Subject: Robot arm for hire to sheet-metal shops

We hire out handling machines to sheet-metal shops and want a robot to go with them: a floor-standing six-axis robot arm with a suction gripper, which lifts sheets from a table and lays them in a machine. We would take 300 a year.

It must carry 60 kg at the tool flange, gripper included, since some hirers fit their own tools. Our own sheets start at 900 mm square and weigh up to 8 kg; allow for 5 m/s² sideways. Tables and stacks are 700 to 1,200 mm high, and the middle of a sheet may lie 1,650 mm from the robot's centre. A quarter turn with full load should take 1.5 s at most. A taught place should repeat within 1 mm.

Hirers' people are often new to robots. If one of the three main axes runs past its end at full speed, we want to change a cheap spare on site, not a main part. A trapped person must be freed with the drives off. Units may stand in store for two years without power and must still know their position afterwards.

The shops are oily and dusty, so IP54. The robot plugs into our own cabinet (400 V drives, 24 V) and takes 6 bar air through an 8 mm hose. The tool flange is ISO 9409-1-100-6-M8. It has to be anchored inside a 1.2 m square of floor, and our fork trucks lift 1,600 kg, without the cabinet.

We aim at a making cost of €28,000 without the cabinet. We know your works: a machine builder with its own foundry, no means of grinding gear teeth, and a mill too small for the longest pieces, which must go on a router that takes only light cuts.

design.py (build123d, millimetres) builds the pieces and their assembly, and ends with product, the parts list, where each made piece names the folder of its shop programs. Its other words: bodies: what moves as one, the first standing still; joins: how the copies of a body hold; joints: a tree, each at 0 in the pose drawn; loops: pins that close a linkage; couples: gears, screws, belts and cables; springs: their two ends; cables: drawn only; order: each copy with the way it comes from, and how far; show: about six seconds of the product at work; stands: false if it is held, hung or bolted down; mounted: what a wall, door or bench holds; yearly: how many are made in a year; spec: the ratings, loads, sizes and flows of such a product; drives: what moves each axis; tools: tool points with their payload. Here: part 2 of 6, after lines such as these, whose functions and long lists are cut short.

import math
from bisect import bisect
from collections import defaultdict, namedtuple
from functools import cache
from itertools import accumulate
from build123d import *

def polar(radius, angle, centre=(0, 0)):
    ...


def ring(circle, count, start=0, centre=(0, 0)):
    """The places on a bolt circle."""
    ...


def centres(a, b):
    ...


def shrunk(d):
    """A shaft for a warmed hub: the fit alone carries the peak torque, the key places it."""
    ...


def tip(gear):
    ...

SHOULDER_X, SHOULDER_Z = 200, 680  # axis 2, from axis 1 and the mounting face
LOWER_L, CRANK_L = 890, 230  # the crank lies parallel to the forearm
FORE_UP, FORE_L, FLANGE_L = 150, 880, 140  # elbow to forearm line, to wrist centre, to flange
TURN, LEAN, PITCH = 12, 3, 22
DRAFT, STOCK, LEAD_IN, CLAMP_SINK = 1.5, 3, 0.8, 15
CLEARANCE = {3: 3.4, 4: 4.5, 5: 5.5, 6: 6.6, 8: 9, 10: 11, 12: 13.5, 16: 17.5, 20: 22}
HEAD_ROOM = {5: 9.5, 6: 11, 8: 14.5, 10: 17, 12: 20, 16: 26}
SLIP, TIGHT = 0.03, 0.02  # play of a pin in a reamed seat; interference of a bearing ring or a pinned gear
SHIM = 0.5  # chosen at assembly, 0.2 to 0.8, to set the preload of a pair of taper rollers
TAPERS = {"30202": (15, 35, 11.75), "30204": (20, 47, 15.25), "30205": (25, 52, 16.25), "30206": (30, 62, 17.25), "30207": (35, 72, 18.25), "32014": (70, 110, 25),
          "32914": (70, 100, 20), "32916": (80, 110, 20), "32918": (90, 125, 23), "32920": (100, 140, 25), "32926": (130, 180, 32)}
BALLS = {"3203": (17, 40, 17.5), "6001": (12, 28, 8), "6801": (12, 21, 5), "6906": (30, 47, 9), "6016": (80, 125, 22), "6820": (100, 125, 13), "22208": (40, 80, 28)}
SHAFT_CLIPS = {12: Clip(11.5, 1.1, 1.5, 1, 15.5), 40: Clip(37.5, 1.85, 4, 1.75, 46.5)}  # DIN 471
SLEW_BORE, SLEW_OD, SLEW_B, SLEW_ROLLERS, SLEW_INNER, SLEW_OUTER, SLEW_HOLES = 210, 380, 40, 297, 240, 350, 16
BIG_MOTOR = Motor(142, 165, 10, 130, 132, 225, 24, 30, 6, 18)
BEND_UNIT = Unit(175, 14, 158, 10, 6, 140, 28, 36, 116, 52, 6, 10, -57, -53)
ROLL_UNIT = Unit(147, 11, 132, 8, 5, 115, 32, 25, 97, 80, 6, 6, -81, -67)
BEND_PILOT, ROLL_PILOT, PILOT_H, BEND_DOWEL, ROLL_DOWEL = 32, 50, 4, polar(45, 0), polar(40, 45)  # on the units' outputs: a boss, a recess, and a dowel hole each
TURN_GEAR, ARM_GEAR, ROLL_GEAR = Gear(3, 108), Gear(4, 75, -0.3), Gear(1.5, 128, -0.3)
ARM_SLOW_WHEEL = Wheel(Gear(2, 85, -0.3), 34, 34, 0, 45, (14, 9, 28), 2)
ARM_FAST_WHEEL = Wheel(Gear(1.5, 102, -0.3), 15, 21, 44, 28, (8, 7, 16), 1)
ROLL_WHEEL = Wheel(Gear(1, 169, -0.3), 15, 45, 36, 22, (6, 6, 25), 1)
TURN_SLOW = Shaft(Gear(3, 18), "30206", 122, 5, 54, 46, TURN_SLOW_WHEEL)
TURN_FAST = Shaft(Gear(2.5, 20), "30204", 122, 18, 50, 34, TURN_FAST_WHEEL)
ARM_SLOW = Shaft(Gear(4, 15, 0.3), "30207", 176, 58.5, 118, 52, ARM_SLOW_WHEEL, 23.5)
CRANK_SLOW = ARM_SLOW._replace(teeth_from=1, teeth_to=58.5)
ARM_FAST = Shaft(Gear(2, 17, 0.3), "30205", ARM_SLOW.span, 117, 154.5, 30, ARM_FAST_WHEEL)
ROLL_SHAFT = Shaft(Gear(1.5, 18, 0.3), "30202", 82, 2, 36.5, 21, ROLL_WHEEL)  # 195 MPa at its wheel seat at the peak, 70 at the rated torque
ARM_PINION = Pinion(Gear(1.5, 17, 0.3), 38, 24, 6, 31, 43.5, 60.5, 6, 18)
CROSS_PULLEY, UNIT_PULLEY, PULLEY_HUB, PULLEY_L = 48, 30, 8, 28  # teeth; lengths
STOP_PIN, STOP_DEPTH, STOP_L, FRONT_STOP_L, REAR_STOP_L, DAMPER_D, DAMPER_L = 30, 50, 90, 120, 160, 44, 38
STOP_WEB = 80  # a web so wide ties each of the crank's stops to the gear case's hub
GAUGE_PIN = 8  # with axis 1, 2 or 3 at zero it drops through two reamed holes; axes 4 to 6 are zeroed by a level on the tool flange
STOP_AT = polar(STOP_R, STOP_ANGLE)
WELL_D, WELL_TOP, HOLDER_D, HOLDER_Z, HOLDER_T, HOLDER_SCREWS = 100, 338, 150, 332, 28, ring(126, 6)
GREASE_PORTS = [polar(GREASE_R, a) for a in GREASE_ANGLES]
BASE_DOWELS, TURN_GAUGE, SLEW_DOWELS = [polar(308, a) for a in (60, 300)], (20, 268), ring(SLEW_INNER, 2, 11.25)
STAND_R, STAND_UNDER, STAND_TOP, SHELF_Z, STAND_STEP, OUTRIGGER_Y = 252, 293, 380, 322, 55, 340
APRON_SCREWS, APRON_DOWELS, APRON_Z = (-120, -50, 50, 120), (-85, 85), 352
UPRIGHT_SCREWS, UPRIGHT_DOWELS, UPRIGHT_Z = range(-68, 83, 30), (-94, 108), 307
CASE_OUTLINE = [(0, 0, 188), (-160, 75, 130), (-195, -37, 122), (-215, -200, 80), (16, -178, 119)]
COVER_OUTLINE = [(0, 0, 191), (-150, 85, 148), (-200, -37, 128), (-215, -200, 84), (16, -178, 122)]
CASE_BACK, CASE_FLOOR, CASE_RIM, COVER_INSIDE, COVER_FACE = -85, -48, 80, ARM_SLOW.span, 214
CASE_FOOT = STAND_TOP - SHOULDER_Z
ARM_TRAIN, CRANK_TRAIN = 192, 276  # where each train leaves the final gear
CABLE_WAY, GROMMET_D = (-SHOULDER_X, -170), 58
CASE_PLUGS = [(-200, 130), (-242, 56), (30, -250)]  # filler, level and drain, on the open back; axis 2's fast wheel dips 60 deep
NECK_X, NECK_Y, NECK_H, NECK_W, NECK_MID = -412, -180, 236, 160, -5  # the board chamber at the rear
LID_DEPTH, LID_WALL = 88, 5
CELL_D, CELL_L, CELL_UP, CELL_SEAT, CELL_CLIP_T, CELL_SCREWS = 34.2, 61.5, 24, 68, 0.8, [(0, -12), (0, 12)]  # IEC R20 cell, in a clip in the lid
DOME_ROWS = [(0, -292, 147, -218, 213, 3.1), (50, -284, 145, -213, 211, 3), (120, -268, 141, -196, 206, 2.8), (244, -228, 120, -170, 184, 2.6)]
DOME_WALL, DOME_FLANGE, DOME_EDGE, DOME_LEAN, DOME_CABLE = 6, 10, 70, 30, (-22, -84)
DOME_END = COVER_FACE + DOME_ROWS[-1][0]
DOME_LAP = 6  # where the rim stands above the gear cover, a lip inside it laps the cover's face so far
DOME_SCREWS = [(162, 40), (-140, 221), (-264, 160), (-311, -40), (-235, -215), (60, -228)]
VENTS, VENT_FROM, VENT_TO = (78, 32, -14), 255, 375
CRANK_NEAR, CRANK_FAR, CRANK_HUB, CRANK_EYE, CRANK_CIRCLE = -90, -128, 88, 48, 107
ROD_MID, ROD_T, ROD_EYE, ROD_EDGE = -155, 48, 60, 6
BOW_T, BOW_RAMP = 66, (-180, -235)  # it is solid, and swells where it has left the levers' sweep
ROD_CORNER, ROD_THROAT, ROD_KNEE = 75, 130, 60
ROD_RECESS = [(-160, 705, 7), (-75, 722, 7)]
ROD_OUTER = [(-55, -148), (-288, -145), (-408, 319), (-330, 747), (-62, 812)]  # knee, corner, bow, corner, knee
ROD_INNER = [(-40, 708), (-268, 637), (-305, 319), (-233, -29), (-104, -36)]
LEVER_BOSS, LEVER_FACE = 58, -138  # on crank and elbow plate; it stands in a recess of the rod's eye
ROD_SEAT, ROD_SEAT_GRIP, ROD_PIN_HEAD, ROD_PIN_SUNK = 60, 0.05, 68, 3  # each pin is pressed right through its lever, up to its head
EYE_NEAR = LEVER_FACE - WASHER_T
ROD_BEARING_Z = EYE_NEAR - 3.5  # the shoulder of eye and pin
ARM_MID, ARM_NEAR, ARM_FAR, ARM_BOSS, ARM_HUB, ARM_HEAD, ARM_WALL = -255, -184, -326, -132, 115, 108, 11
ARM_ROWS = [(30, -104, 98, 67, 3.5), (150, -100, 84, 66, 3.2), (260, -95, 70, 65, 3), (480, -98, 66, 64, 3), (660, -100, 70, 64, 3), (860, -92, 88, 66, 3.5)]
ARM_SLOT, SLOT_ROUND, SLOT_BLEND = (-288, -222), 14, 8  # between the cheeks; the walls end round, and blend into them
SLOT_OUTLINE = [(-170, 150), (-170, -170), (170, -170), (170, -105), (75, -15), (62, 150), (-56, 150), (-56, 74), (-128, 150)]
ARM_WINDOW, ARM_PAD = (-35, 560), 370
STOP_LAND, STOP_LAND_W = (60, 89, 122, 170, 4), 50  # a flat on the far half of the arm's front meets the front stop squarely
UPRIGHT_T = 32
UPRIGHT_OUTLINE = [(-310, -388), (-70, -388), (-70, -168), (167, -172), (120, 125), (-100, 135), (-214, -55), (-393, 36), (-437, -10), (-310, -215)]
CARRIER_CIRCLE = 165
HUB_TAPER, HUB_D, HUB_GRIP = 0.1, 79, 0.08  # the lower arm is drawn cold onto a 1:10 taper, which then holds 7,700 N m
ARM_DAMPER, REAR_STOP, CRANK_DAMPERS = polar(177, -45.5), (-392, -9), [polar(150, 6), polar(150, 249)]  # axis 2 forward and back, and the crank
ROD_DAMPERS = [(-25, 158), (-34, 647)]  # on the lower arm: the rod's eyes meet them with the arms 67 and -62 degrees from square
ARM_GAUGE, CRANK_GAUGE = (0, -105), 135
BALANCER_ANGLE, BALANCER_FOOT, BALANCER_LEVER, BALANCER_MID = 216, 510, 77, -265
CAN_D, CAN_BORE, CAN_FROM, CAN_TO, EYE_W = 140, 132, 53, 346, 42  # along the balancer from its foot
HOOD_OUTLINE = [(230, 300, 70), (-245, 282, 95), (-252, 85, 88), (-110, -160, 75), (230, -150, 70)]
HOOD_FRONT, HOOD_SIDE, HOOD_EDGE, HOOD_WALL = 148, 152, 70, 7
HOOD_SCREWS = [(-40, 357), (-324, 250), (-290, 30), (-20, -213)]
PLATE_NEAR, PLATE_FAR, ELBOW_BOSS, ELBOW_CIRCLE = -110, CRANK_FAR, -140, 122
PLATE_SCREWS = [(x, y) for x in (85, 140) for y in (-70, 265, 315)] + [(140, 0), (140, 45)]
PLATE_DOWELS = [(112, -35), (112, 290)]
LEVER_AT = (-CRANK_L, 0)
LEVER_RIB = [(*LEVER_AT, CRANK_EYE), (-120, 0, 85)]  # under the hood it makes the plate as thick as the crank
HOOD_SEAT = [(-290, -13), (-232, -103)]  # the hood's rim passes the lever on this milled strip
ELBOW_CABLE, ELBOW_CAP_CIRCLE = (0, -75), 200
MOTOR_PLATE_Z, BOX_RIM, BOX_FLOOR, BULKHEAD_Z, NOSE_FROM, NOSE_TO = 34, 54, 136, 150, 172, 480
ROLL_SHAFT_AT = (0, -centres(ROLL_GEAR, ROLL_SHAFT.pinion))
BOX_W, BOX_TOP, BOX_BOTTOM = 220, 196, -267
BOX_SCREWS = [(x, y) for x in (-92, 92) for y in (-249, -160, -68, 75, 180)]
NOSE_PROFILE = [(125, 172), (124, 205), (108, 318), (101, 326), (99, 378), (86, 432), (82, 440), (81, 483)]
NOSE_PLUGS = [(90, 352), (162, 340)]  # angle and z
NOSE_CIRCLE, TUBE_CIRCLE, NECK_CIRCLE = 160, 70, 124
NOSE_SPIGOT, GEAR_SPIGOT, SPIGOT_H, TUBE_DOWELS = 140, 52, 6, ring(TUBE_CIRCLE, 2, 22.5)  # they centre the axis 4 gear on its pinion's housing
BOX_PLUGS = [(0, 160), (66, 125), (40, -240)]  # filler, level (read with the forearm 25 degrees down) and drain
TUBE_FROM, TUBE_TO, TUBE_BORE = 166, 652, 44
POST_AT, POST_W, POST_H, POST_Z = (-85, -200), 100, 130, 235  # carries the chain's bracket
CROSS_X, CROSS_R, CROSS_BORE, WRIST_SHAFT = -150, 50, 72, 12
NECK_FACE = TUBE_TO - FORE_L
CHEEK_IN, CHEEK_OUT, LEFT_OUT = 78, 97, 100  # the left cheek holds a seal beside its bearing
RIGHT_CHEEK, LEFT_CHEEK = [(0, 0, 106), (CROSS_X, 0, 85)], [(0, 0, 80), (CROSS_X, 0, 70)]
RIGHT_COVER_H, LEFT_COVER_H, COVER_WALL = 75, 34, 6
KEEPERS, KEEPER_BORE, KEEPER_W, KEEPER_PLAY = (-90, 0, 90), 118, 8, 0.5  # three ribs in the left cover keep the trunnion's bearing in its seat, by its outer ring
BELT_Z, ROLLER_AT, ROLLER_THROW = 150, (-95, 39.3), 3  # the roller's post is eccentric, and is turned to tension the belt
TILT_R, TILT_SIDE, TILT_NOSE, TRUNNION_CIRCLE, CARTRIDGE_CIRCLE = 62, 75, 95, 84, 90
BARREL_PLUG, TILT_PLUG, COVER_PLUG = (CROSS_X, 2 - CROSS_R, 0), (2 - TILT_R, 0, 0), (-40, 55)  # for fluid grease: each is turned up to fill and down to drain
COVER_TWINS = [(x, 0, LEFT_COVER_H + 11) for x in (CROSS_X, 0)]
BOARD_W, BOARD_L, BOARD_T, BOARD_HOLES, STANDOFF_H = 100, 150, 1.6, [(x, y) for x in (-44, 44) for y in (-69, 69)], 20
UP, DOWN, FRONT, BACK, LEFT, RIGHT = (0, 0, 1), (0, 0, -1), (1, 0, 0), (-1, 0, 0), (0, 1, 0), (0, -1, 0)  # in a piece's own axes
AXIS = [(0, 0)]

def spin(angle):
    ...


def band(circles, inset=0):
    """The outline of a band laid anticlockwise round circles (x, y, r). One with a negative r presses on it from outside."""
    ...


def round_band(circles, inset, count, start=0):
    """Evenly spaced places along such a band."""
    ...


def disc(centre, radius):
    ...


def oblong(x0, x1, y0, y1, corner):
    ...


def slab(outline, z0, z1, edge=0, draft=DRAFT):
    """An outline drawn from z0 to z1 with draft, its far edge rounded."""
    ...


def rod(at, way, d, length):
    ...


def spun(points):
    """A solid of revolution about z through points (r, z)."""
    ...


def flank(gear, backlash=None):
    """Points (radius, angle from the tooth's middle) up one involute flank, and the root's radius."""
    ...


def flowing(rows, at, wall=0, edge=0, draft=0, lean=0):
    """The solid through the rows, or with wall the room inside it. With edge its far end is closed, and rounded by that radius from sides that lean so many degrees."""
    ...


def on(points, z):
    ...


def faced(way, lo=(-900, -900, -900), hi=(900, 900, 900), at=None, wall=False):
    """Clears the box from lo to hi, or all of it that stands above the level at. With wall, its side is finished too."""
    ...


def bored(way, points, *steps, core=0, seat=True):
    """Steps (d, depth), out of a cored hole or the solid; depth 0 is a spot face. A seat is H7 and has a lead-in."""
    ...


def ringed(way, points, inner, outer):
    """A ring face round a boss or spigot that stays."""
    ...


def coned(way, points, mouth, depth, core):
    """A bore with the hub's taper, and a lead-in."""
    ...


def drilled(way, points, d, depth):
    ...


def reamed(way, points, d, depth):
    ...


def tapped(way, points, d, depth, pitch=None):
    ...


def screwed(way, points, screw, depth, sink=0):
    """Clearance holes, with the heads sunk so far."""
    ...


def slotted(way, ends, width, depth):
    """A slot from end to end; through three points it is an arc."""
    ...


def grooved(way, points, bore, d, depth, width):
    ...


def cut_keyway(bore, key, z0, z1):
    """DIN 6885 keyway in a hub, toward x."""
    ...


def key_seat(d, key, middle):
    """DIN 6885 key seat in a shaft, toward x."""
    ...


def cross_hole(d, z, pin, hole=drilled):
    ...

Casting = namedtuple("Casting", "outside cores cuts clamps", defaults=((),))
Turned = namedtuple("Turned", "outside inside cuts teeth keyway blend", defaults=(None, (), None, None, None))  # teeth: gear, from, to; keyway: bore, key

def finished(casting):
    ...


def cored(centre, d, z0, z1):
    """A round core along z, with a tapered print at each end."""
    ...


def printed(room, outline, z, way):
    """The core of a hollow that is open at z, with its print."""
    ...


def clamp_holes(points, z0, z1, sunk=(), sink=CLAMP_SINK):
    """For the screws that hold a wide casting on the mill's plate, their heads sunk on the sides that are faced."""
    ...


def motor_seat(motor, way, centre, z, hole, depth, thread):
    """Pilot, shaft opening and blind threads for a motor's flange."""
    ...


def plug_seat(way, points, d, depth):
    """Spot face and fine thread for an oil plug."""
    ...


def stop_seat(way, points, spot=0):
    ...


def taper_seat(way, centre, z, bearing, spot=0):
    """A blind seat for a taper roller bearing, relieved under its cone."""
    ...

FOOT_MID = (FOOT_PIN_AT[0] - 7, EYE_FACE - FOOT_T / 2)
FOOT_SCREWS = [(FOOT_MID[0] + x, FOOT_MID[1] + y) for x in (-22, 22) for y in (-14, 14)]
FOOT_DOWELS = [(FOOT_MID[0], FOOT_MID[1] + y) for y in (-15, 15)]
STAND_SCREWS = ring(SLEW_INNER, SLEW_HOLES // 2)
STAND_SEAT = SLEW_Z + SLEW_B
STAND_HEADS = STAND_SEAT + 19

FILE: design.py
@cache
def stand_casting():
    with BuildPart() as outside:
        with BuildSketch(Plane.XZ):
            with BuildLine():
                Polyline((0, STAND_TOP + STOCK), (0, STAND_UNDER), (STAND_R, STAND_UNDER), (STAND_R - 1, SHELF_Z - 10))
                ThreePointArc((STAND_R - 1, SHELF_Z - 10), (226, 356), (165, STAND_TOP + STOCK))
                Line((165, STAND_TOP + STOCK), (0, STAND_TOP + STOCK))
            make_face()
        revolve(axis=Axis.Z)
        add(slab(oblong(-300, 300, STAND_STEP + STOCK, 400, 10), 400, SHELF_Z + 2), mode=Mode.SUBTRACT)
        add(slab(band([(-190, 150, 40), (90, 150, 40), (112, OUTRIGGER_Y + STOCK - 19, 20), (-190, OUTRIGGER_Y + STOCK - 19, 20), (-240, 245, 20), (-240, 185, 20)]), STAND_UNDER, SHELF_Z + 2))
        add([slab(disc((0, 0), 138), STAND_UNDER, STAND_SEAT - STOCK), slab(disc(STOP_AT, HOLDER_D / 2 + 12), STAND_UNDER, WELL_TOP, 3)])
        add(slab(disc(STOP_AT, WELL_D / 2 + 1), WELL_TOP + 1, STAND_UNDER - 1), mode=Mode.SUBTRACT)
    with BuildSketch() as pocket:
        SlotArc(Edge.make_three_point_arc(*(polar(167, a) for a in (176, 270, 364))), 48)
    with BuildPart() as room:  # low under the apron's screws
        add(slab(disc((0, 0), 102), STAND_SEAT - STOCK - 1, STAND_TOP - 22, 8))
        add(slab(oblong(-150, 150, 10, 150, 10), STAND_TOP, SHELF_Z - 16, 6), mode=Mode.SUBTRACT)
        add(slab(disc((0, 0), 37), STAND_SEAT, STAND_TOP - 20, 4))
    cores = [printed(room.part, disc((0, 0), 80), STAND_SEAT - STOCK, -1),
             slab(pocket.face(), STAND_UNDER, STAND_TOP - 26, 6) + slab(pocket.face(), STAND_UNDER, STAND_UNDER - 25)]
    cuts = [faced(DOWN, (-170, -170, 0), (170, 170, 0), STAND_SEAT), reamed(DOWN, on(SLEW_DOWELS, STAND_SEAT), 10, 16),
            bored(DOWN, on(FOOT_SCREWS, STAND_UNDER), (HEAD_ROOM[12], 13), seat=False),
            faced(UP, (-240, -240, 0), (240, 110, 0), STAND_TOP), faced(UP, (-290, STAND_STEP, SHELF_Z), (290, STAND_STEP + 36, STAND_TOP), wall=True),
            bored(UP, on(AXIS, STAND_TOP), (60, 24), seat=False), bored(UP, on([FOOT_MID], SHELF_Z), (96, 0), seat=False), drilled(UP, on(FOOT_SCREWS, SHELF_Z), CLEARANCE[12], 18),
            reamed(UP, on(FOOT_DOWELS, SHELF_Z), 10, 15), reamed(UP, on([TURN_GAUGE], SHELF_Z + 2), GAUGE_PIN, SHELF_Z - STAND_UNDER + 4),
            bored(UP, on([STOP_AT], WELL_TOP), (HOLDER_D, WELL_TOP - HOLDER_Z), core=WELL_D - 4), tapped(UP, [(STOP_AT[0] + x, STOP_AT[1] + y, HOLDER_Z) for x, y in HOLDER_SCREWS], 12, 24),
            bored(UP, on(GREASE_PORTS, SHELF_Z), (17, 0), seat=False), tapped(UP, on(GREASE_PORTS, SHELF_Z), 8, 8, 1), drilled(UP, on(GREASE_PORTS, SHELF_Z), 5, SHELF_Z - STAND_SEAT + 1),
            screwed(UP, on([p for p in STAND_SCREWS if p[1] < STAND_STEP], STAND_TOP), 12, STAND_TOP - STAND_SEAT + 1, STAND_TOP - STAND_HEADS),
            screwed(UP, on([p for p in STAND_SCREWS if p[1] > STAND_STEP], SHELF_Z), 12, SHELF_Z - STAND_SEAT + 1, SHELF_Z - STAND_HEADS),
            faced(UP, (-260, OUTRIGGER_Y, STAND_UNDER - 1), (160, OUTRIGGER_Y + 20, SHELF_Z + 5), wall=True), tapped(LEFT, [(x, OUTRIGGER_Y, UPRIGHT_Z) for x in UPRIGHT_SCREWS], 12, 28), reamed(LEFT, [(x, OUTRIGGER_Y, UPRIGHT_Z) for x in UPRIGHT_DOWELS], 12, 20),
            tapped(LEFT, [(x, STAND_STEP, APRON_Z) for x in APRON_SCREWS], 16, 27), reamed(LEFT, [(x, STAND_STEP, APRON_Z) for x in APRON_DOWELS], 12, 20)]
    clamps = [*clamp_holes([(-90, 290), (70, 290)], STAND_UNDER, SHELF_Z + 2), *clamp_holes([(-60, -50), (60, -50)], STAND_TOP - 23, STAND_TOP + STOCK, [UP])]
    return Casting(outside.part, cores, cuts, clamps)


@cache
def make_stand():
    return finished(stand_casting())


# ================================================================ shoulder
def train_at(angle):
    """Slow shaft, fast shaft and motor of a shoulder train."""
    slow = polar(centres(ARM_GEAR, ARM_SLOW.pinion), angle)
    fast = polar(centres(ARM_SLOW_WHEEL.gear, ARM_FAST.pinion), angle - 100, slow)
    return slow, fast, polar(centres(ARM_FAST_WHEEL.gear, ARM_PINION.gear), angle - 175, fast)


TRAINS = [train_at(ARM_TRAIN), train_at(CRANK_TRAIN)]
DRY_CORNER = [(*CABLE_WAY, 34), (-320, CABLE_WAY[1], 34), (-320, -320, 34), (CABLE_WAY[0], -320, 34)]  # walled off from the oil for the harness
CASE_SCREWS, CASE_SINK = round_band(CASE_OUTLINE, 13, 14, 0.3), 34
CASE_DOWELS = round_band(CASE_OUTLINE, 13, 2, 0.8 / 7)
CASE_CLAMPS = [p for k, p in enumerate(round_band(CASE_OUTLINE, 13, 14, 0.8)) if k in (1, 3, 5, 12)]
LID_SCREWS = [(NECK_Y + a * (NECK_H / 2 - 24), NECK_MID + b * (NECK_W / 2 - 21)) for a in (-1, 1) for b in (-1, 1)]
LID_HOLES = [(z - NECK_MID, y - NECK_Y) for y, z in LID_SCREWS]
CHAMBER_FLOOR = NECK_X + 85
APRON_Y = APRON_Z - SHOULDER_Z


def oil_room(z0, z1, edge):
    with BuildPart() as room:
        add(slab(band(CASE_OUTLINE, 25), z0, z1, edge))
        add(slab(band(DRY_CORNER, -2), z1, z0, draft=1.2) - slab(band(DRY_CORNER, 9), z0, z1, draft=1.2), mode=Mode.SUBTRACT)
    return room.part


@cache
def gear_case_casting():
    part, rim = -STAND_STEP + STOCK, CASE_RIM + STOCK
    webs = [band([(0, 0, STOP_WEB / 2), (*p, STOP_WEB / 2)]) for p in CRANK_DAMPERS]
    with BuildPart() as outside:
        add([slab(band(CASE_OUTLINE, -3.5), part, rim), slab(band(CASE_OUTLINE, -3.5), part, CASE_BACK - 2, 14)])
        foot = oblong(-385, 0, CASE_FOOT - STOCK - 3, -200, 12)
        add([slab(foot, part, CASE_RIM - 4), slab(oblong(-385, 0, SHELF_Z - SHOULDER_Z + 2, -200, 12), part, CASE_BACK - 2)])
        neck = oblong(NECK_X - STOCK - 2.5, -250, NECK_Y - NECK_H / 2 - 3, NECK_Y + NECK_H / 2 + 3, 6)
        add([slab(neck, part, NECK_MID + NECK_W / 2), slab(neck, part, NECK_MID - NECK_W / 2)])
        with BuildPart(mode=Mode.PRIVATE) as room:
            add(oil_room(rim, CASE_FLOOR, 10))
            add([slab(disc((0, 0), 110), CASE_FLOOR, STOCK), *(slab(web, CASE_FLOOR, CASE_BACK + STOP_DEPTH + 12) for web in webs)], mode=Mode.SUBTRACT)
            for slow, fast, _ in TRAINS:
                add([slab(disc(slow, 50), CASE_FLOOR, STOCK), slab(disc(fast, 39), CASE_FLOOR, STOCK)], mode=Mode.SUBTRACT)
                add([slab(disc(slow, 29), STOCK + 1, -36, 6), slab(disc(fast, 19), STOCK + 1, -30, 6)])
        with BuildPart(mode=Mode.PRIVATE) as back:
            add(slab(band(CASE_OUTLINE, 26), CASE_BACK - STOCK, CASE_FLOOR - 15, 6))
            add([slab(boss, CASE_FLOOR, CASE_BACK - 5) for boss in (disc((0, 0), 112), disc((-CRANK_GAUGE, 0), 28), *webs)], mode=Mode.SUBTRACT)
        add([room.part, back.part], mode=Mode.SUBTRACT)
    with BuildPart() as chamber:  # dry: board, and the harness from axis 1 to the dome
        mouth = oblong(NECK_X - 45, CHAMBER_FLOOR - STOCK, NECK_Y - 87, NECK_Y + 87, 5)
        add([slab(mouth, part, NECK_MID + 56), slab(mouth, part, NECK_MID - 56)])
        add(slab(oblong(CHAMBER_FLOOR - 20, -252, NECK_Y - 98, NECK_Y + 24, 8), -38, 30))
    cuts = [faced(UP, at=CASE_RIM), bored(UP, on(AXIS, 0), (222, 0), (180, 33), (168, 43), core=154),
            *(cut for slow, fast, _ in TRAINS for cut in (taper_seat(UP, slow, 0, ARM_SLOW.bearing, 100), taper_seat(UP, fast, 0, ARM_FAST.bearing, 78))),
            tapped(UP, on(CASE_SCREWS, CASE_RIM), 10, 26), reamed(UP, on(CASE_DOWELS, CASE_RIM), 10, 16),
            bored(DOWN, on(AXIS, CASE_BACK), (226, 0), (180, 44), core=154),
            stop_seat(DOWN, on(CRANK_DAMPERS, CASE_BACK), 62), reamed(DOWN, [(-CRANK_GAUGE, 0, CASE_BACK - 2)], GAUGE_PIN, 14), *plug_seat(DOWN, on(CASE_PLUGS, CASE_FLOOR - 13), 16, 17),
            screwed(DOWN, [(x - SHOULDER_X, APRON_Y, CASE_BACK - 2) for x in APRON_SCREWS], 16, 37, 16),
            reamed(DOWN, [(x - SHOULDER_X, APRON_Y, CASE_BACK - 2) for x in APRON_DOWELS], 12, 37),
            faced(RIGHT, (-440, CASE_FOOT - 62, -STAND_STEP), (90, CASE_FOOT, CASE_RIM + 25), wall=True), bored(RIGHT, [(CABLE_WAY[0] - 4, CASE_FOOT, 0)], (54, 58), seat=False),
            faced(BACK, (0, -330, -120), (0, -30, 110), NECK_X), tapped(BACK, [(NECK_X, y, z) for y, z in LID_SCREWS], 6, 16),
            bored(BACK, [(CHAMBER_FLOOR, NECK_Y + y, NECK_MID + x) for x, y in BOARD_HOLES], (16, 0), seat=False),
            tapped(BACK, [(CHAMBER_FLOOR, NECK_Y + y, NECK_MID + x) for x, y in BOARD_HOLES], 3, 8)]
    return Casting(outside.part, [chamber.part, cored((0, 0), 160, CASE_BACK, STOCK)], cuts, clamp_holes(CASE_CLAMPS, CASE_BACK - 2, rim, [UP, DOWN]))


@cache
def make_gear_case():
    return finished(gear_case_casting())


@cache
def gear_cover_casting():
    rim, face = CASE_RIM - STOCK, COVER_FACE + STOCK
    with BuildPart() as outside:
        loft([Pos(0, 0, rim) * band(CASE_OUTLINE), Pos(0, 0, face) * band(COVER_OUTLINE)], ruled=True)
        add(oil_room(rim, COVER_FACE - 29, 6), mode=Mode.SUBTRACT)
        add(slab(disc((0, 0), 72), COVER_FACE - 20, COVER_INSIDE - STOCK))
        for slow, fast, _ in TRAINS:
            add([slab(disc(slow, 49), COVER_FACE - 20, COVER_INSIDE - STOCK), slab(disc(fast, 38), COVER_FACE - 20, COVER_INSIDE - STOCK)])
    cuts = [faced(UP, at=COVER_FACE), *(cut for *_, motor in TRAINS for cut in motor_seat(BIG_MOTOR, UP, motor, COVER_FACE, 44, 42, 19)),
            bored(UP, on(AXIS, COVER_FACE), (72, 19)), screwed(UP, on(CASE_SCREWS, COVER_FACE), 10, COVER_FACE - rim + 1, CASE_SINK),
            bored(UP, on([CABLE_WAY], COVER_FACE), (GROMMET_D, 32), seat=False), tapped(UP, on(DOME_SCREWS, COVER_FACE), 8, 18),
            faced(DOWN, at=CASE_RIM), bored(DOWN, on(AXIS, COVER_INSIDE), (146, 0), (100, 20)),
            *(cut for slow, fast, _ in TRAINS for cut in (taper_seat(DOWN, slow, COVER_INSIDE, ARM_SLOW.bearing, 100), taper_seat(DOWN, fast, COVER_INSIDE, ARM_FAST.bearing, 78))),
            reamed(DOWN, on(CASE_DOWELS, CASE_RIM), 10, 16)]
    return Casting(outside.part, [], cuts, clamp_holes(CASE_CLAMPS, rim, face, [UP, DOWN]))


@cache
def make_gear_cover():
    return finished(gear_cover_casting())


def along_z(z):
    """Rows run along z from here, their y along x."""
    return Plane((0, 0, z), x_dir=UP, z_dir=LEFT)


@cache
def dome_room():
    rows = [(*row, 0) for row in DOME_ROWS]
    return flowing([(-STOCK - 1, *rows[0][1:]), *rows[1:]], along_z(COVER_FACE), DOME_WALL, DOME_EDGE, lean=DOME_LEAN)


@cache
def dome_casting():
    rows = [(*row, 0) for row in DOME_ROWS]
    root = COVER_FACE - STOCK
    with BuildPart() as outside:
        add(flowing([(-STOCK, *rows[0][1:]), *rows[1:]], along_z(COVER_FACE), edge=DOME_EDGE, lean=DOME_LEAN))
        for x, y in DOME_SCREWS:
            add(slab(band([(x, y, 13), (-75 + (x + 75) * 0.88, y * 0.88, 20)]), root, COVER_FACE + DOME_FLANGE + 2))
    with BuildPart() as room:
        add(dome_room())
        add(slab(disc((0, 0), 16), DOME_END, DOME_END - 24, 5), mode=Mode.SUBTRACT)
        lip = root - 2, COVER_FACE + DOME_WALL
        add(slab(band(COVER_OUTLINE, -DOME_EDGE), *lip) - slab(band(COVER_OUTLINE, DOME_LAP), *lip), mode=Mode.SUBTRACT)
    cuts = [faced(DOWN, at=COVER_FACE), screwed(UP, on(DOME_SCREWS, COVER_FACE + DOME_FLANGE + 2), 8, DOME_FLANGE + 6, 2),
            tapped(UP, on(AXIS, DOME_END), 12, 28), bored(UP, on([DOME_CABLE], DOME_END), (44, DOME_WALL + 6), seat=False),
            tapped(UP, on([motor for *_, motor in TRAINS], DOME_END), 16, DOME_WALL + 1, 1.5),  # the way to the motors' rear shaft ends
            *(slotted(BACK, [(-286, y, VENT_FROM), (-286, y, VENT_TO)], 14, 66) for y in VENTS)]
    return Casting(outside.part, [printed(room.part, disc((-75, 0), 170), root, -1)], cuts)


@cache
def make_dome():
    return finished(dome_casting())


@cache
def lid_casting():
    """Along z from its rim; x is across the robot."""
    w, h = NECK_W / 2, NECK_H / 2
    rows = [(-STOCK, -w, w, -h, h, 4.8, 0), (LID_DEPTH, -w + 3, w - 3, -h + 4, h - 4, 2.6, 0)]
    with BuildPart() as room:
        add(flowing([(-STOCK - 1, *rows[0][1:]), *rows[1:]], along_z(0), LID_WALL + 2, 66))
        for centre in LID_HOLES:
            add(slab(disc(centre, 14), 70, -STOCK - 2), mode=Mode.SUBTRACT)
        add([slab(disc(centre, 7), LID_DEPTH, CELL_SEAT) for centre in CELL_SCREWS], mode=Mode.SUBTRACT)
    cuts = [faced(DOWN, at=0), screwed(UP, on(LID_HOLES, 55), 6, 60, 47), tapped(DOWN, on(CELL_SCREWS, CELL_SEAT), 5, 11)]
    return Casting(flowing(rows, along_z(0), edge=66), [printed(room.part, oblong(-36, 36, -90, 90, 20), -STOCK, -1)], cuts)


@cache
def make_board_lid():
    return finished(lid_casting())


def lever_boss(centre, parting):
    """On crank and elbow plate, for the rod's pin and thrust washer."""
    return slab(disc(centre, LEVER_BOSS), parting, LEVER_FACE - STOCK)


def lever_cuts(centre):
    return [bored(UP, on([centre], CRANK_NEAR), (ROD_PIN_HEAD + 1, ROD_PIN_SUNK), seat=False),
            bored(UP, on([centre], CRANK_NEAR - ROD_PIN_SUNK), (ROD_SEAT, CRANK_NEAR - ROD_PIN_SUNK - LEVER_FACE + 1)), bored(DOWN, on([centre], LEVER_FACE), (2 * LEVER_BOSS + 4, 0), seat=False)]


@cache
def crank_casting():
    eye = (CRANK_L, 0)
    outline = band([(0, 0, CRANK_HUB), (*eye, CRANK_EYE)])
    with BuildPart() as outside:
        add([slab(outline, CRANK_NEAR + STOCK, CRANK_FAR, 6), lever_boss(eye, CRANK_NEAR + STOCK)])
    cuts = [faced(UP, at=CRANK_NEAR), bored(UP, on(AXIS, CRANK_NEAR), (130, 4), (84, 39)), reamed(UP, on(CRANK_DOWELS, CRANK_NEAR - 4), 12, 18),
            screwed(DOWN, on(CRANK_SCREWS, CRANK_FAR), 12, 36, 13), reamed(DOWN, [(CRANK_GAUGE, 0, CRANK_FAR)], GAUGE_PIN, 40), *lever_cuts(eye)]
    return Casting(outside.part, [], cuts)


@cache
def make_crank():
    return finished(crank_casting())


CRANK_DOWELS = ring(CRANK_CIRCLE, 2, 90)
CRANK_SCREWS = [p for k, p in enumerate(ring(CRANK_CIRCLE, 12)) if k not in (3, 9)]


@cache
def rod_casting():
    """From its lower pin, about its middle plane."""
    top = (0, LOWER_L)

    def touch(eye, point, side):
        """Where the straight from a point meets an eye."""
        return polar(ROD_EYE, math.degrees(math.atan2(point[1] - eye[1], point[0] - eye[0]) + side * math.acos(ROD_EYE / math.dist(eye, point))), eye)

    ends = touch((0, 0), ROD_OUTER[0], 1), touch(top, ROD_OUTER[-1], -1), touch(top, ROD_INNER[0], 1), touch((0, 0), ROD_INNER[-1], -1)
    with BuildSketch() as outline:
        with BuildLine():
            ThreePointArc(ends[0], polar(ROD_EYE, 50), ends[3])
            ThreePointArc(ends[2], polar(ROD_EYE, 50, top), ends[1])
            for start, side, end in ((ends[1], ROD_OUTER[::-1], ends[0]), (ends[3], ROD_INNER[::-1], ends[2])):
                Polyline(start, *side[:2])
                ThreePointArc(*side[1:4])
                Polyline(*side[3:], end)
        make_face()
        for corners, radius in ((ROD_OUTER[1::2], ROD_CORNER), (ROD_INNER[1::2], ROD_THROAT), (ROD_OUTER[::4] + ROD_INNER[::4], ROD_KNEE)):
            fillet([outline.vertices().sort_by_distance((*corner, 0))[0] for corner in corners], radius)
    half = [(2 * ROD_EYE, ROD_T / 2), (BOW_RAMP[0], ROD_T / 2), (BOW_RAMP[1], BOW_T / 2), (ROD_OUTER[2][0] - ROD_EYE, BOW_T / 2)]
    with BuildPart() as outside:
        add([slab(outline.face(), 0, way * (BOW_T / 2 + 1)) for way in (-1, 1)])
        with BuildSketch(Plane.XZ) as edge_on:
            Polygon(*half, *((x, -z) for x, z in half[::-1]), align=None)
            fillet([v for v in edge_on.vertices() if round(v.X) in BOW_RAMP], ROD_THROAT)
        extrude(amount=2 * LOWER_L, both=True, mode=Mode.INTERSECT)
        fillet([e for face in outside.faces() if abs(face.normal_at().Z) < 0.1 for e in face.edges() if all(abs(v.Z) > 1 for v in e.vertices())], ROD_EDGE)
        add(slab(band(ROD_RECESS), ROD_T / 2 + 1, ROD_T / 2 - 3, 2, 5), mode=Mode.SUBTRACT)
    eyes, (_, od, width) = on([(0, 0), top], -ROD_T / 2), BALLS["22208"]
    depth = ROD_BEARING_Z - ROD_MID + ROD_T / 2
    cuts = [bored(UP, on(eyes, ROD_T / 2), (2 * ROD_EYE + 16, ROD_MID + ROD_T / 2 - EYE_NEAR), (73, ROD_T - depth + 1), seat=False),
            bored(DOWN, eyes, (od, depth)), grooved(DOWN, eyes, od, 83.5, depth - width, 2.65)]
    return Casting(outside.part, [], cuts, clamp_holes([(-52, -58), (-82, -91), (-26, 814), (-52, 772)], -ROD_T / 2, ROD_T / 2))


@cache
def make_rod():
    return finished(rod_casting())


ARM_KEY, GEAR_KEY, ARM_KEY_D = (20, 12, 50), (22, 14, 90), 78  # the arm's key lies parallel to the axis, as in a shaft of this diameter
BALANCER_PIN_AT = polar(BALANCER_LEVER, BALANCER_ANGLE + LEAN)
ARM_CABLE_AT = (ELBOW_CABLE[0], LOWER_L + ELBOW_CABLE[1])
ARM_SHAFT_END, PAD_FACE = -230, -101
PAD_SCREWS = [(PAD_FACE, ARM_PAD + y, ARM_MID) for y in (-30, 30)]

@cache
def lower_arm_casting():
    elbow, at = (0, LOWER_L), Plane((0, 0, ARM_MID), x_dir=LEFT, z_dir=UP)
    rows = [(y, -x1, -x0, -half, half, n, 0) for y, x0, x1, half, n in ARM_ROWS]
    with BuildPart() as outside:
        add(flowing(rows, at, draft=DRAFT))
        add([slab(disc((0, 0), ARM_HUB + 2), ARM_MID, ARM_NEAR, 4), slab(disc((0, 0), ARM_HUB + 2), ARM_MID, ARM_FAR + 1, 4)])
        add([slab(disc(elbow, ARM_HEAD + 2), ARM_MID, ARM_NEAR + STOCK, 4), slab(disc(elbow, ARM_HEAD + 2), ARM_MID, ARM_FAR - STOCK, 4)])
        add([slab(disc((0, 0), 62), ARM_NEAR - 1, ARM_BOSS + STOCK), slab(disc((0, 0), 76), ARM_FAR + 2, ARM_FAR - STOCK)])
        add([slab(disc(p, 28), ARM_MID + 55, ARM_NEAR + STOCK) for p in ROD_DAMPERS])
        pad = oblong(PAD_FACE - STOCK - 1, -88, ARM_PAD - 52, ARM_PAD + 52, 4)
        add([slab(pad, ARM_MID, ARM_MID + 36), slab(pad, ARM_MID, ARM_MID - 36)])
        add(slab(oblong(*STOP_LAND), ARM_MID, ARM_MID - STOP_LAND_W))
    with BuildSketch() as sweep:  # of the balancer's rod, between the cheeks
        Polygon(*SLOT_OUTLINE, align=None)
        fillet(sweep.vertices(), SLOT_ROUND)
    with BuildPart() as room:
        add([slab(disc(elbow, ARM_HEAD - 12), ARM_MID, ARM_MID + way * 52, 6) for way in (-1, 1)])
        add(flowing([(125, *rows[1][1:]), *rows[2:5], (LOWER_L - 40, -72, 82, -62, 62, 3.3, 0)], at, ARM_WALL + 1))
        add(rod((*elbow, ARM_FAR), UP, 134, ARM_NEAR - ARM_FAR), mode=Mode.SUBTRACT)
        add([slab(sweep.face(), ARM_MID, z, SLOT_BLEND) for z in ARM_SLOT])
        add([slab(disc((0, 0), 52), ARM_SLOT[1] + 1, ARM_SHAFT_END - 1 - STOCK), slab(disc(BALANCER_PIN_AT, 22), ARM_SLOT[1] + 1, BALANCER_MID + EYE_W / 2 + 1.5)], mode=Mode.SUBTRACT)
        add([slab(disc(p, 26), ARM_NEAR, ARM_NEAR - STOP_DEPTH - 9, 5) for p in ROD_DAMPERS], mode=Mode.SUBTRACT)
        add([cored((0, 0), 62, ARM_MID + 20, ARM_BOSS + STOCK), cored((0, 0), 106, ARM_FAR - STOCK, ARM_MID - 45)])
        add(Pos(*ARM_WINDOW) * slab(oblong(-20, 20, -32, 32, 12), ARM_MID + 30, ARM_NEAR + 30))
        add(Pos(*ARM_CABLE_AT) * slab(oblong(-28, 28, -16, 14, 13), ARM_MID - 20, ARM_FAR - 30))
    cuts = [bored(UP, on(AXIS, ARM_BOSS), (126, 0), seat=False, core=58), coned(UP, on(AXIS, ARM_BOSS), HUB_D - HUB_GRIP, ARM_BOSS - ARM_SHAFT_END + 3, 58),
            bored(UP, on([elbow], ARM_NEAR), (226, 0), (110, 39), (100, 72), core=86),
            bored(DOWN, on(AXIS, ARM_FAR), (156, 0), (125 - TIGHT, 24), (116, 39), core=100),
            bored(DOWN, on(AXIS, ARM_SHAFT_END - 1), (106, 0), seat=False, core=58), reamed(DOWN, on([ARM_GAUGE], ARM_FAR + 1), GAUGE_PIN, 12),
            bored(DOWN, on([elbow], ARM_FAR), (226, 0), (110, 25), (100, 72), core=86), tapped(DOWN, on(ring(ELBOW_CAP_CIRCLE, 4, 45, elbow), ARM_FAR), 6, 14),
            reamed(UP, on([BALANCER_PIN_AT], ARM_NEAR), 25 - SLIP, 62), stop_seat(UP, on(ROD_DAMPERS, ARM_NEAR), 60),
            faced(BACK, (0, ARM_PAD - 85, ARM_MID - 65), (0, ARM_PAD + 85, ARM_MID + 65), PAD_FACE), tapped(BACK, PAD_SCREWS, 6, 23),
            tapped(DOWN, on(ring(88, 4, 45), ARM_SHAFT_END - 1), 10, 18)]  # for a puller
    clamps = clamp_holes([polar(100, -20), polar(100, 170), (-20, 300), (-15, 740)], ARM_FAR + 1, ARM_NEAR)
    return Casting(outside.part, [room.part, cored(elbow, 92, ARM_FAR - STOCK, ARM_NEAR + STOCK)], cuts, clamps)


@cache
def make_lower_arm():
    with BuildPart() as arm:
        add(finished(lower_arm_casting()))
        cut_keyway(ARM_KEY_D, ARM_KEY, ARM_SHAFT_END - 2, ARM_BOSS)
    return arm.part


@cache
def upright_casting():
    near = -OUTRIGGER_Y
    with BuildSketch() as outline:
        Polygon(*UPRIGHT_OUTLINE, align=None)
        for corner, radius in zip(UPRIGHT_OUTLINE, (12, 12, 30, 35, 110, 100, 30, 24, 24, 150)):
            fillet(outline.vertices().sort_by_distance((*corner, 0))[0], radius)
    with BuildPart() as outside:
        add(slab(outline.face(), near + STOCK, near - UPRIGHT_T - 2, 8))
        add([slab(disc(p, 28), near - UPRIGHT_T + 8, near - STOP_DEPTH - 10, 6) for p in (ARM_DAMPER, REAR_STOP)])
        add(slab(band([(-240, -290, 35), (-135, -290, 30), (-135, -160, 22), (-185, -165, 22)]), near - UPRIGHT_T - 2, near - 16, 5, 5), mode=Mode.SUBTRACT)
    far = near - UPRIGHT_T
    cuts = [faced(UP, at=near), stop_seat(UP, on([ARM_DAMPER, REAR_STOP], near)), reamed(DOWN, on([ARM_GAUGE], far - 2), GAUGE_PIN, UPRIGHT_T + 5),
            bored(UP, on(AXIS, near), (130, UPRIGHT_T / 2), seat=False), bored(DOWN, on(AXIS, far), (196, 0), (130, UPRIGHT_T / 2 + 1), seat=False),
            tapped(DOWN, on(ring(CARRIER_CIRCLE, 6), far), 10, 22), screwed(DOWN, [(x - SHOULDER_X, UPRIGHT_Z - SHOULDER_Z, far - 2) for x in UPRIGHT_SCREWS], 12, UPRIGHT_T + 5, 14),
            reamed(DOWN, [(x - SHOULDER_X, UPRIGHT_Z - SHOULDER_Z, far - 2) for x in UPRIGHT_DOWELS], 12, UPRIGHT_T + 5)]
    return Casting(outside.part, [], cuts, clamp_holes([(-275, -330), (-105, -330), (-130, 0), (110, -60)], far - 2, near + STOCK, [UP]))


@cache
def make_upright():
    return finished(upright_casting())


# ================================================================ upper arm
def ahead_of(x, z0, z1):
    """All that lies in front of x, with draft from z0 to z1."""
    return slab(oblong(x, 700, -600, 600, 20), z1, z0, draft=1.05)


@cache
def elbow_plate_casting():
    part, (rib_x, _, rib_r) = PLATE_NEAR + STOCK, LEVER_RIB[1]
    outline = band([(NOSE_FROM - 20, 350, 20), *HOOD_OUTLINE[1:4], (NOSE_FROM - 20, -202, 20)])
    with BuildPart() as outside:
        add(slab(outline, part, PLATE_FAR, 14))
        add(slab(band([(-40, 305, 30), (-250, 280, 55), (-255, 165, 45), (-40, 150, 30)]), PLATE_FAR, PLATE_FAR + 8, 4, 5), mode=Mode.SUBTRACT)
        add([slab(disc((0, 0), 84), PLATE_FAR, ELBOW_BOSS - STOCK), lever_boss(LEVER_AT, part), slab(band(LEVER_RIB), part, CRANK_NEAR, 4, 12)])
    round_rib = [((-400, rib_r + 5), (200, 420)), ((-400, -300), (200, -rib_r - 5)), ((rib_x + rib_r + 5, -rib_r - 60), (200, rib_r + 60)), ((-400, -rib_r - 60), (-CRANK_L - CRANK_EYE - 1, rib_r + 60))]
    cuts = [*(faced(UP, (*low, 0), (*high, 0), PLATE_NEAR) for low, high in round_rib), slotted(UP, on(HOOD_SEAT, part), 18, STOCK),
            bored(UP, on(AXIS, PLATE_NEAR), (44, 25), seat=False), bored(DOWN, on(AXIS, ELBOW_BOSS), (172, 0), (80, 6)), tapped(DOWN, on(ring(ELBOW_CIRCLE, 8, 22.5), ELBOW_BOSS), 12, 34),
            *lever_cuts(LEVER_AT), reamed(DOWN, on(PLATE_DOWELS, PLATE_FAR), 12, 22),
            screwed(DOWN, on(PLATE_SCREWS, PLATE_FAR), 12, 22, 2), screwed(DOWN, on(HOOD_SCREWS, PLATE_FAR), 6, 22, 8)]
    return Casting(outside.part, [], cuts, clamp_holes([(20, 290), (-305, 110), (-130, -150), (110, -150)], PLATE_FAR, part, [UP]))


@cache
def make_elbow_plate():
    return finished(elbow_plate_casting())


@cache
def hood_casting():
    rim = PLATE_NEAR - STOCK
    with BuildPart() as outside:
        add(slab(band(HOOD_OUTLINE), rim, HOOD_SIDE, HOOD_EDGE - 8))
        add(ahead_of(HOOD_FRONT - 3.2, rim - 1, HOOD_SIDE + 1), mode=Mode.SUBTRACT)
    with BuildPart() as room:
        add(slab(band(HOOD_OUTLINE, HOOD_WALL), rim, HOOD_SIDE - HOOD_WALL, HOOD_EDGE - 8 - HOOD_WALL))
        for x, y in HOOD_SCREWS:
            add(slab(band([(x, y, 10), (x + (x + 60) / 15, y + (y - 90) / 15, 20)]), rim - 1, rim + 34, 6), mode=Mode.SUBTRACT)
    return Casting(outside.part, [printed(room.part, disc((-60, 90), 180), rim, -1)], [faced(DOWN, at=PLATE_NEAR), tapped(DOWN, on(HOOD_SCREWS, PLATE_NEAR), 6, 18)])


@cache
def make_hood():
    return finished(hood_casting())


POST_SCREWS = [(POST_AT[0] + x, POST_AT[1] + y) for x in (-36, 36) for y in (-40, 40)]


@cache
def housing_casting():
    side, top, bottom = -PLATE_NEAR + STOCK, HOOD_OUTLINE[0][1] + HOOD_OUTLINE[0][2] - FORE_UP, HOOD_OUTLINE[4][1] - HOOD_OUTLINE[4][2] - FORE_UP
    bulkhead = band([(side - 5, top - 8, 8), (62 - HOOD_SIDE, top - 67, 62), (62 - HOOD_SIDE, bottom + 65, 62), (side - 5, bottom + 6, 8)])
    with BuildPart() as outside:
        add(slab(bulkhead, BULKHEAD_Z, NOSE_FROM - 3, 12))
        add(slab(oblong(-BOX_W / 2 - 3, side + 3, BOX_BOTTOM - 3, BOX_TOP + 3, 14), BULKHEAD_Z, BOX_RIM - STOCK))
        add(slab(disc((0, 0), 108), NOSE_FROM - 4, NOSE_FROM + STOCK))
        add(Pos(*POST_AT) * slab(oblong(-POST_W / 2, POST_W / 2, -POST_H / 2, POST_H / 2, 12), NOSE_FROM - 4, POST_Z + STOCK))
        add(Pos(*POST_AT) * slab(oblong(-24, 24, -52, 52, 10), POST_Z + STOCK, NOSE_FROM - 5, 5), mode=Mode.SUBTRACT)
        add(slab(oblong(-82, 82, BOX_BOTTOM + 12, BOX_TOP - 12, 24), BOX_RIM - STOCK, BULKHEAD_Z - 1, 4), mode=Mode.SUBTRACT)
        add(slab(band([(0, 0, 94), (*ROLL_SHAFT_AT, 28)]), BULKHEAD_Z, BOX_FLOOR - 2))
        for centre, gear, z in (((0, 0), ROLL_GEAR, BOX_FLOOR - 2), (ROLL_SHAFT_AT, ROLL_WHEEL.gear, BOX_FLOOR - ROLL_SHAFT.teeth_to + 4)):
            add(slab(disc(centre, round(tip(gear) / 2) + 5), BOX_RIM - STOCK, z), mode=Mode.SUBTRACT)
        add([slab(disc((0, 0), 60), z, BULKHEAD_Z) for z in (BOX_FLOOR - 3, NOSE_FROM + 4)], mode=Mode.SUBTRACT)
    cuts = [faced(DOWN, at=BOX_RIM), bored(DOWN, on(AXIS, BOX_FLOOR), (190, 0), seat=False, core=112), taper_seat(DOWN, ROLL_SHAFT_AT, BOX_FLOOR, ROLL_SHAFT.bearing, 50),
            screwed(DOWN, on(ring(NOSE_CIRCLE, 8, 22.5), BOX_FLOOR), 10, 40, 11), tapped(DOWN, on(BOX_SCREWS, BOX_RIM), 8, 20), reamed(DOWN, on(BOX_DOWELS, BOX_RIM), 8, 14),
            bored(UP, on(AXIS, NOSE_FROM), (220, 0), (NOSE_SPIGOT, SPIGOT_H + 1), (125, 38), core=112), *plug_seat(UP, on(BOX_PLUGS, NOSE_FROM - 5), 16, 22),
            faced(UP, (POST_AT[0] - 80, POST_AT[1] - 95, 0), (POST_AT[0] + 80, POST_AT[1] + 95, 0), POST_Z), tapped(UP, on(POST_SCREWS, POST_Z), 8, 20),
            faced(FRONT, at=-PLATE_NEAR), tapped(FRONT, [(-PLATE_NEAR, y - FORE_UP, x) for x, y in PLATE_SCREWS], 12, 26), reamed(FRONT, [(-PLATE_NEAR, y - FORE_UP, x) for x, y in PLATE_DOWELS], 12, 17)]
    return Casting(outside.part, [], cuts, clamp_holes([(-133, 90), (-133, -100), (70, -320), (-60, -320)], BULKHEAD_Z, NOSE_FROM - 3))


@cache
def make_upper_housing():
    return finished(housing_casting())


BOX_DOWELS = [(-92, 135), (-92, -225)]
REAR_CUP, FRONT_CUP = TUBE_FROM + SHIM + TAPERS["32918"][2], NOSE_TO - 43
NOSE_PORTS = [((*polar(1, a), 0), (*polar(100, a), z)) for a, z in NOSE_PLUGS]  # way and place of the plugs through which its bearings are oiled


@cache
def nose_casting():
    end = NOSE_FROM - SPIGOT_H - STOCK
    with BuildPart() as outside:
        with BuildSketch(Plane.XZ) as half:
            Polygon((0, end), (NOSE_SPIGOT / 2 + STOCK - 0.5, end), (NOSE_SPIGOT / 2 + STOCK, NOSE_FROM - STOCK), (NOSE_PROFILE[0][0] - 0.5, NOSE_FROM - STOCK), *NOSE_PROFILE, (0, NOSE_PROFILE[-1][1]), align=None)
            fillet([v for v in half.vertices() if NOSE_FROM < v.Y < NOSE_TO], 10)
        revolve(axis=Axis.Z)
    room = spun([(0, 130), (52, 130), (54, 172), (56, 204), (106, 216), (94, 312), (86, 372), (61, 420), (61, 484), (58, 520), (0, 520)])
    rear = NOSE_FROM - SPIGOT_H
    cuts = [faced(DOWN, at=rear), bored(DOWN, on(AXIS, rear), (125, REAR_CUP - rear), core=104), ringed(DOWN, on(AXIS, NOSE_FROM), NOSE_SPIGOT - SLIP, 2 * NOSE_PROFILE[0][0] + 2),
            faced(UP, at=NOSE_TO), bored(UP, on(AXIS, NOSE_TO), (140, NOSE_TO - FRONT_CUP), core=118),
            tapped(DOWN, on(ring(NOSE_CIRCLE, 8, 22.5), NOSE_FROM), 10, 24), *(tapped(way, [at], 16, 18, 1.5) for way, at in NOSE_PORTS)]
    return Casting(outside.part, [room], cuts)


@cache
def make_nose_cone():
    return finished(nose_casting())


# ================================================================ wrist
RIGHT_SCREWS, LEFT_SCREWS = round_band(RIGHT_CHEEK, 7.5, 6, 0.25), round_band(LEFT_CHEEK, 7.5, 6, 0.25)
CARTRIDGE_SCREWS = ring(CARTRIDGE_CIRCLE, 3, 180)
IDLER_AT, ROLLER_SCREW = (CROSS_X / 2, 0), polar(ROLLER_THROW, 0, ROLLER_AT)
ALONG_X = Plane((0, 0, 0), x_dir=DOWN, z_dir=FRONT).location


def wedge(half, draft):
    """A slice about z = 0 whose faces have draft from y = 0."""
    grow = 200 * math.tan(math.radians(draft))
    with BuildPart() as slice_:
        with BuildSketch(Plane.YZ):
            Polygon((0, half), (-200, half + grow), (-200, -half - grow), (0, -half), (200, -half - grow), (200, half + grow), align=None)
        extrude(amount=300, both=True)
    return slice_.part


@cache
def wrist_casting():
    with BuildPart() as outside:
        extrude(band(RIGHT_CHEEK), CHEEK_OUT + 9, dir=UP)
        extrude(band(LEFT_CHEEK), LEFT_OUT + 9, dir=DOWN)
        add(Pos(0, 0, (CHEEK_OUT - LEFT_OUT) / 2) * wedge((CHEEK_OUT + LEFT_OUT) / 2 + STOCK + 1, -1), mode=Mode.INTERSECT)
        add(wedge(CHEEK_IN, 1), mode=Mode.SUBTRACT)
        add(Pos(CROSS_X, 0) * spun([(0, -85), (CROSS_R + 6, -85), (CROSS_R, -60), (CROSS_R, 60), (CROSS_R + 6, 85), (0, 85)]))
        add(ALONG_X * spun([(0, NECK_FACE - 10), (70, NECK_FACE - 10), (70, NECK_FACE + 24), (47, CROSS_X - 12), (0, CROSS_X - 12)]))
        add(ALONG_X * wedge(STOCK + 2 - NECK_FACE, -DRAFT), mode=Mode.INTERSECT)
    cross = (CROSS_X, 0)
    cuts = [faced(UP, at=CHEEK_OUT), bored(UP, on(AXIS, CHEEK_OUT), (BEND_UNIT.body, 21)), bored(UP, on([cross], CHEEK_OUT), (CROSS_BORE, CHEEK_OUT + 2), core=58),
            tapped(UP, on(ring(BEND_UNIT.circle, BEND_UNIT.screws, 18), CHEEK_OUT), 6, 22), tapped(UP, on(ring(CARTRIDGE_CIRCLE, 3, 180, cross), CHEEK_OUT), 5, 12), tapped(UP, on(RIGHT_SCREWS, CHEEK_OUT), 5, 12),
            tapped(UP, on([ROLLER_SCREW], CHEEK_OUT), 6, 22), *plug_seat(RIGHT, [BARREL_PLUG], 12, 17),
            faced(DOWN, at=-LEFT_OUT), bored(DOWN, on(AXIS, -LEFT_OUT), (125 - TIGHT, 13), (TRUNNION_SEAL[1], 24)), bored(DOWN, on([cross], -LEFT_OUT), (CROSS_BORE, LEFT_OUT - 1), core=58),
            tapped(DOWN, on(ring(CARTRIDGE_CIRCLE, 3, 180, cross), -LEFT_OUT), 5, 12), tapped(DOWN, on(LEFT_SCREWS, -LEFT_OUT), 5, 12), reamed(DOWN, on([IDLER_AT], -LEFT_OUT), 10, 25),
            bored(BACK, [(NECK_FACE, 0, 0)], (146, 0), (76, CROSS_X - NECK_FACE - 14), core=56), tapped(BACK, [(NECK_FACE, y, z) for z, y in ring(NECK_CIRCLE, 8, 22.5)], 8, 18)]
    return Casting(outside.part, [cored(cross, CROSS_BORE - 8, -LEFT_OUT - STOCK, CHEEK_OUT + STOCK) + ALONG_X * cored((0, 0), 62, NECK_FACE - STOCK, CROSS_X - 36)], cuts)


@cache
def make_wrist_housing():
    return finished(wrist_casting())


def wrist_cover(outline, height, screws, crown, plugs=(), clamps=(), keepers=()):
    """From its rim, along z."""
    with BuildPart() as outside:
        add(slab(band(outline), -STOCK, height, 9, 1.1))
        if crown:
            add(slab(disc((0, 0), outline[0][2] - 14), height - 1, height + crown, crown - 1, 10))
        for x, y, z in clamps:
            add(slab(disc((x, y), 12), height - 1, z, draft=5))
    with BuildPart() as room:
        add(slab(band(outline, COVER_WALL), -STOCK - 1, height - COVER_WALL, 4, 1.1))
        if crown:
            add(slab(disc((0, 0), outline[0][2] - 22), height - COVER_WALL - 1, height - COVER_WALL + crown, crown - 1, 10))
        add([rod((*centre, -STOCK - 2), UP, 14, height + STOCK) for centre in screws], mode=Mode.SUBTRACT)
        for centre in plugs:
            add(slab(disc(centre, 12), height, height - 14), mode=Mode.SUBTRACT)
        for angle in keepers:
            add(slab(spin(angle) * oblong(KEEPER_BORE / 2, outline[0][2], -KEEPER_W / 2, KEEPER_W / 2, 2), height, -STOCK - 2, draft=1.1), mode=Mode.SUBTRACT)
    relief = [bored(DOWN, on(AXIS, 0), (BALLS["6820"][1] + 3, KEEPER_PLAY), core=KEEPER_BORE - 4, seat=False)] if keepers else []
    return Casting(outside.part, [printed(room.part, band(outline, 30), -STOCK, -1)],
                   [faced(DOWN, at=0), *relief, drilled(DOWN, on(screws, 0), CLEARANCE[5], 23), bored(UP, on(screws, height), (HEAD_ROOM[5], height - 22), seat=False),
                    *(cut for centre in plugs for cut in plug_seat(UP, on([centre], height - 1), 12, 17)), *(tapped(UP, [at], 6, 11) for at in clamps)])


@cache
def right_cover_casting():
    return wrist_cover(RIGHT_CHEEK, RIGHT_COVER_H, RIGHT_SCREWS, 8)


@cache
def make_right_cover():
    return finished(right_cover_casting())


@cache
def left_cover_casting():
    return wrist_cover(LEFT_CHEEK, LEFT_COVER_H, [(x, -y) for x, y in LEFT_SCREWS], 0, [COVER_PLUG], COVER_TWINS, KEEPERS)


@cache
def make_left_cover():
    return finished(left_cover_casting())


@cache
def tilt_casting():
    """x toward the flange."""
    side = TILT_SIDE + STOCK
    with BuildPart() as outside:
        add(spun([(0, -side - 4), (TILT_R - 6, -side - 4), (TILT_R, -side + 8), (TILT_R, side - 8), (TILT_R - 6, side + 4), (0, side + 4)]))
        add(ALONG_X * spun([(0, 10), (56, 10), (ROLL_UNIT.flange / 2, 66), (ROLL_UNIT.flange / 2, TILT_NOSE + 10), (0, TILT_NOSE + 10)]))
        for draft in (wedge(side + 1.5, -DRAFT), ALONG_X * wedge(TILT_NOSE + STOCK + 2, -DRAFT)):
            add(draft, mode=Mode.INTERSECT)
    screws = ring(BEND_UNIT.out_circle, BEND_UNIT.out_screws, 30)
    cuts = [faced(UP, at=TILT_SIDE), drilled(UP, on(screws, TILT_SIDE), CLEARANCE[10], 37), bored(UP, on(AXIS, TILT_SIDE), (BEND_PILOT, PILOT_H + 1)), reamed(UP, on([BEND_DOWEL], TILT_SIDE), 8, 10),
            faced(DOWN, at=-TILT_SIDE), bored(DOWN, on(AXIS, -TILT_SIDE), (70, 100)), tapped(DOWN, on(ring(TRUNNION_CIRCLE, 4, 45), -TILT_SIDE), 6, 18),
            bored(DOWN, on(screws, 25), (HEAD_ROOM[10], 15), seat=False),
            faced(FRONT, at=TILT_NOSE), bored(FRONT, [(TILT_NOSE, 0, 0)], (ROLL_UNIT.body, ROLL_UNIT.depth + 2), (46, 70)),
            tapped(FRONT, [(TILT_NOSE, y, z) for z, y in ring(ROLL_UNIT.circle, ROLL_UNIT.screws, 22.5)], 5, 14), *plug_seat(BACK, [TILT_PLUG], 12, 30)]
    nose = spun([(0, 0), (19, 0), (19, TILT_NOSE - 30), (53, TILT_NOSE - 29), (53, TILT_NOSE + 3), (50, TILT_NOSE + 35), (0, TILT_NOSE + 37)])
    return Casting(outside.part, [cored((0, 0), 62, -side, -10) + ALONG_X * nose], cuts)


@cache
def make_tilting_body():
    return finished(tilt_casting())


# ================================================================ gears and shafts
def wheel_seat(shaft):
    return shaft.span - SHIM - shaft.free - shaft.wheel.length


def shaft_plan(shaft):
    """A pinion cut on its shaft. z = 0 and z = span are the backs of its bearing cones; the wheel sits toward the span end."""
    journal, _, width = TAPERS[shaft.bearing]
    wheel, seat = shaft.wheel, wheel_seat(shaft)
    outside = (-width, (journal + TIGHT, 0), (shaft.body, shaft.teeth_from), (tip(shaft.pinion), shaft.teeth_to), *[(shaft.body, seat)] * (seat > shaft.teeth_to),
               (shrunk(wheel.bore), seat + wheel.length), *[(wheel.bore - 1, shaft.span - SHIM)] * bool(shaft.free), (journal + TIGHT, shaft.span + width))
    return Turned(outside, None, [key_seat(wheel.bore, wheel.key, seat + (wheel.length + wheel.blend) / 2)], (shaft.pinion, shaft.teeth_from, shaft.teeth_to),
                  blend=(shrunk(wheel.bore) / 2, seat, wheel.blend) if wheel.blend else None)


def wheel_plan(wheel):
    """Its bore is chamfered to clear the shaft's blend."""
    chamfer_ = wheel.blend + 0.5
    return Turned((0, (tip(wheel.gear), wheel.face), *[(wheel.hub, wheel.length)] * bool(wheel.hub)), (0, (wheel.bore + 2 * chamfer_, chamfer_, wheel.bore), (wheel.bore, wheel.length)),
                  (), (wheel.gear, 0, wheel.face), (wheel.bore, wheel.key))


def pinion_plan(pinion):
    """Warmed, dropped on a motor's shaft and pinned; z from the motor's flange."""
    neck = min(pinion.hub - 4, math.floor(2 * flank(pinion.gear)[1] - 0.1))
    outside = (pinion.start, (pinion.hub, pinion.shaft_end + 3), (neck, pinion.teeth_from), (tip(pinion.gear), pinion.teeth_to))
    inside = (pinion.start, (pinion.bore - TIGHT, pinion.shaft_end), (0, pinion.teeth_to))
    return Turned(outside, inside, [cross_hole(pinion.hub, pinion.pin_at, pinion.pin)], (pinion.gear, pinion.teeth_from, pinion.teeth_to))


def clipped(d, grip, end):
    """The steps of a journal that ends here, with the groove and collar for its circlip."""
    clip = SHAFT_CLIPS[d]
    return (d + grip, end), (clip.groove, end + clip.width), (round(0.997 * d, 2), end + clip.width + clip.collar)


def pinned_gear(gear, hubs, face, bore, hub, pin_at):
    """A hub, then the teeth; a spring pin through the hub."""
    end = hubs[-1][1] + face
    return Turned((*hubs, (tip(gear), end)), (hubs[0], (bore - TIGHT, end)), [cross_hole(hub, pin_at, 4)], (gear, end - face, end))


END_SCREWS, END_BORE = ring(55, 8, 22.5), 40  # of the end plates; the harness runs through the bore
TURN_SCREWS = ring(SLEW_INNER, SLEW_HOLES // 2, 22.5)
PULLEY_FROM = BELT_Z - (PULLEY_L + PULLEY_HUB) / 2  # where the cross shaft's pulley has the end of its hub
WRIST_PINS = {"big mitre": 44, "small mitre": 28, "side gear": 109, "pulley": PULLEY_FROM + PULLEY_HUB / 2}  # from the middle plane
TUBE_PIN, TUBE_PIN_Z = 5, 107  # two short pins hold each gear on the drive tube, and leave its bore free; those in the oil are solid, and go in with sealant
# Lip seals shut the oil in the axis 4 and 5 box, outside and inside the drive tube; two more shut the wrist's fluid grease out of the forearm,
# one keeps it from the belt, and one closes the trunnion. Bore, outside, width
TUBE_SEAL, COUPLING_SEAL, NECK_SEAL, ROD_SEAL, BELT_SEAL, TRUNNION_SEAL = (30, 40, 7), (28, 40, 7), (30, 45, 7), (12, 19, 5), (12, 24, 7), (105, 120, 7)

TURN_SLOW_PLAN = shaft_plan(TURN_SLOW)
TURN_FAST_PLAN = shaft_plan(TURN_FAST)
ARM_SLOW_PLAN = shaft_plan(ARM_SLOW)
CRANK_SLOW_PLAN = shaft_plan(CRANK_SLOW)
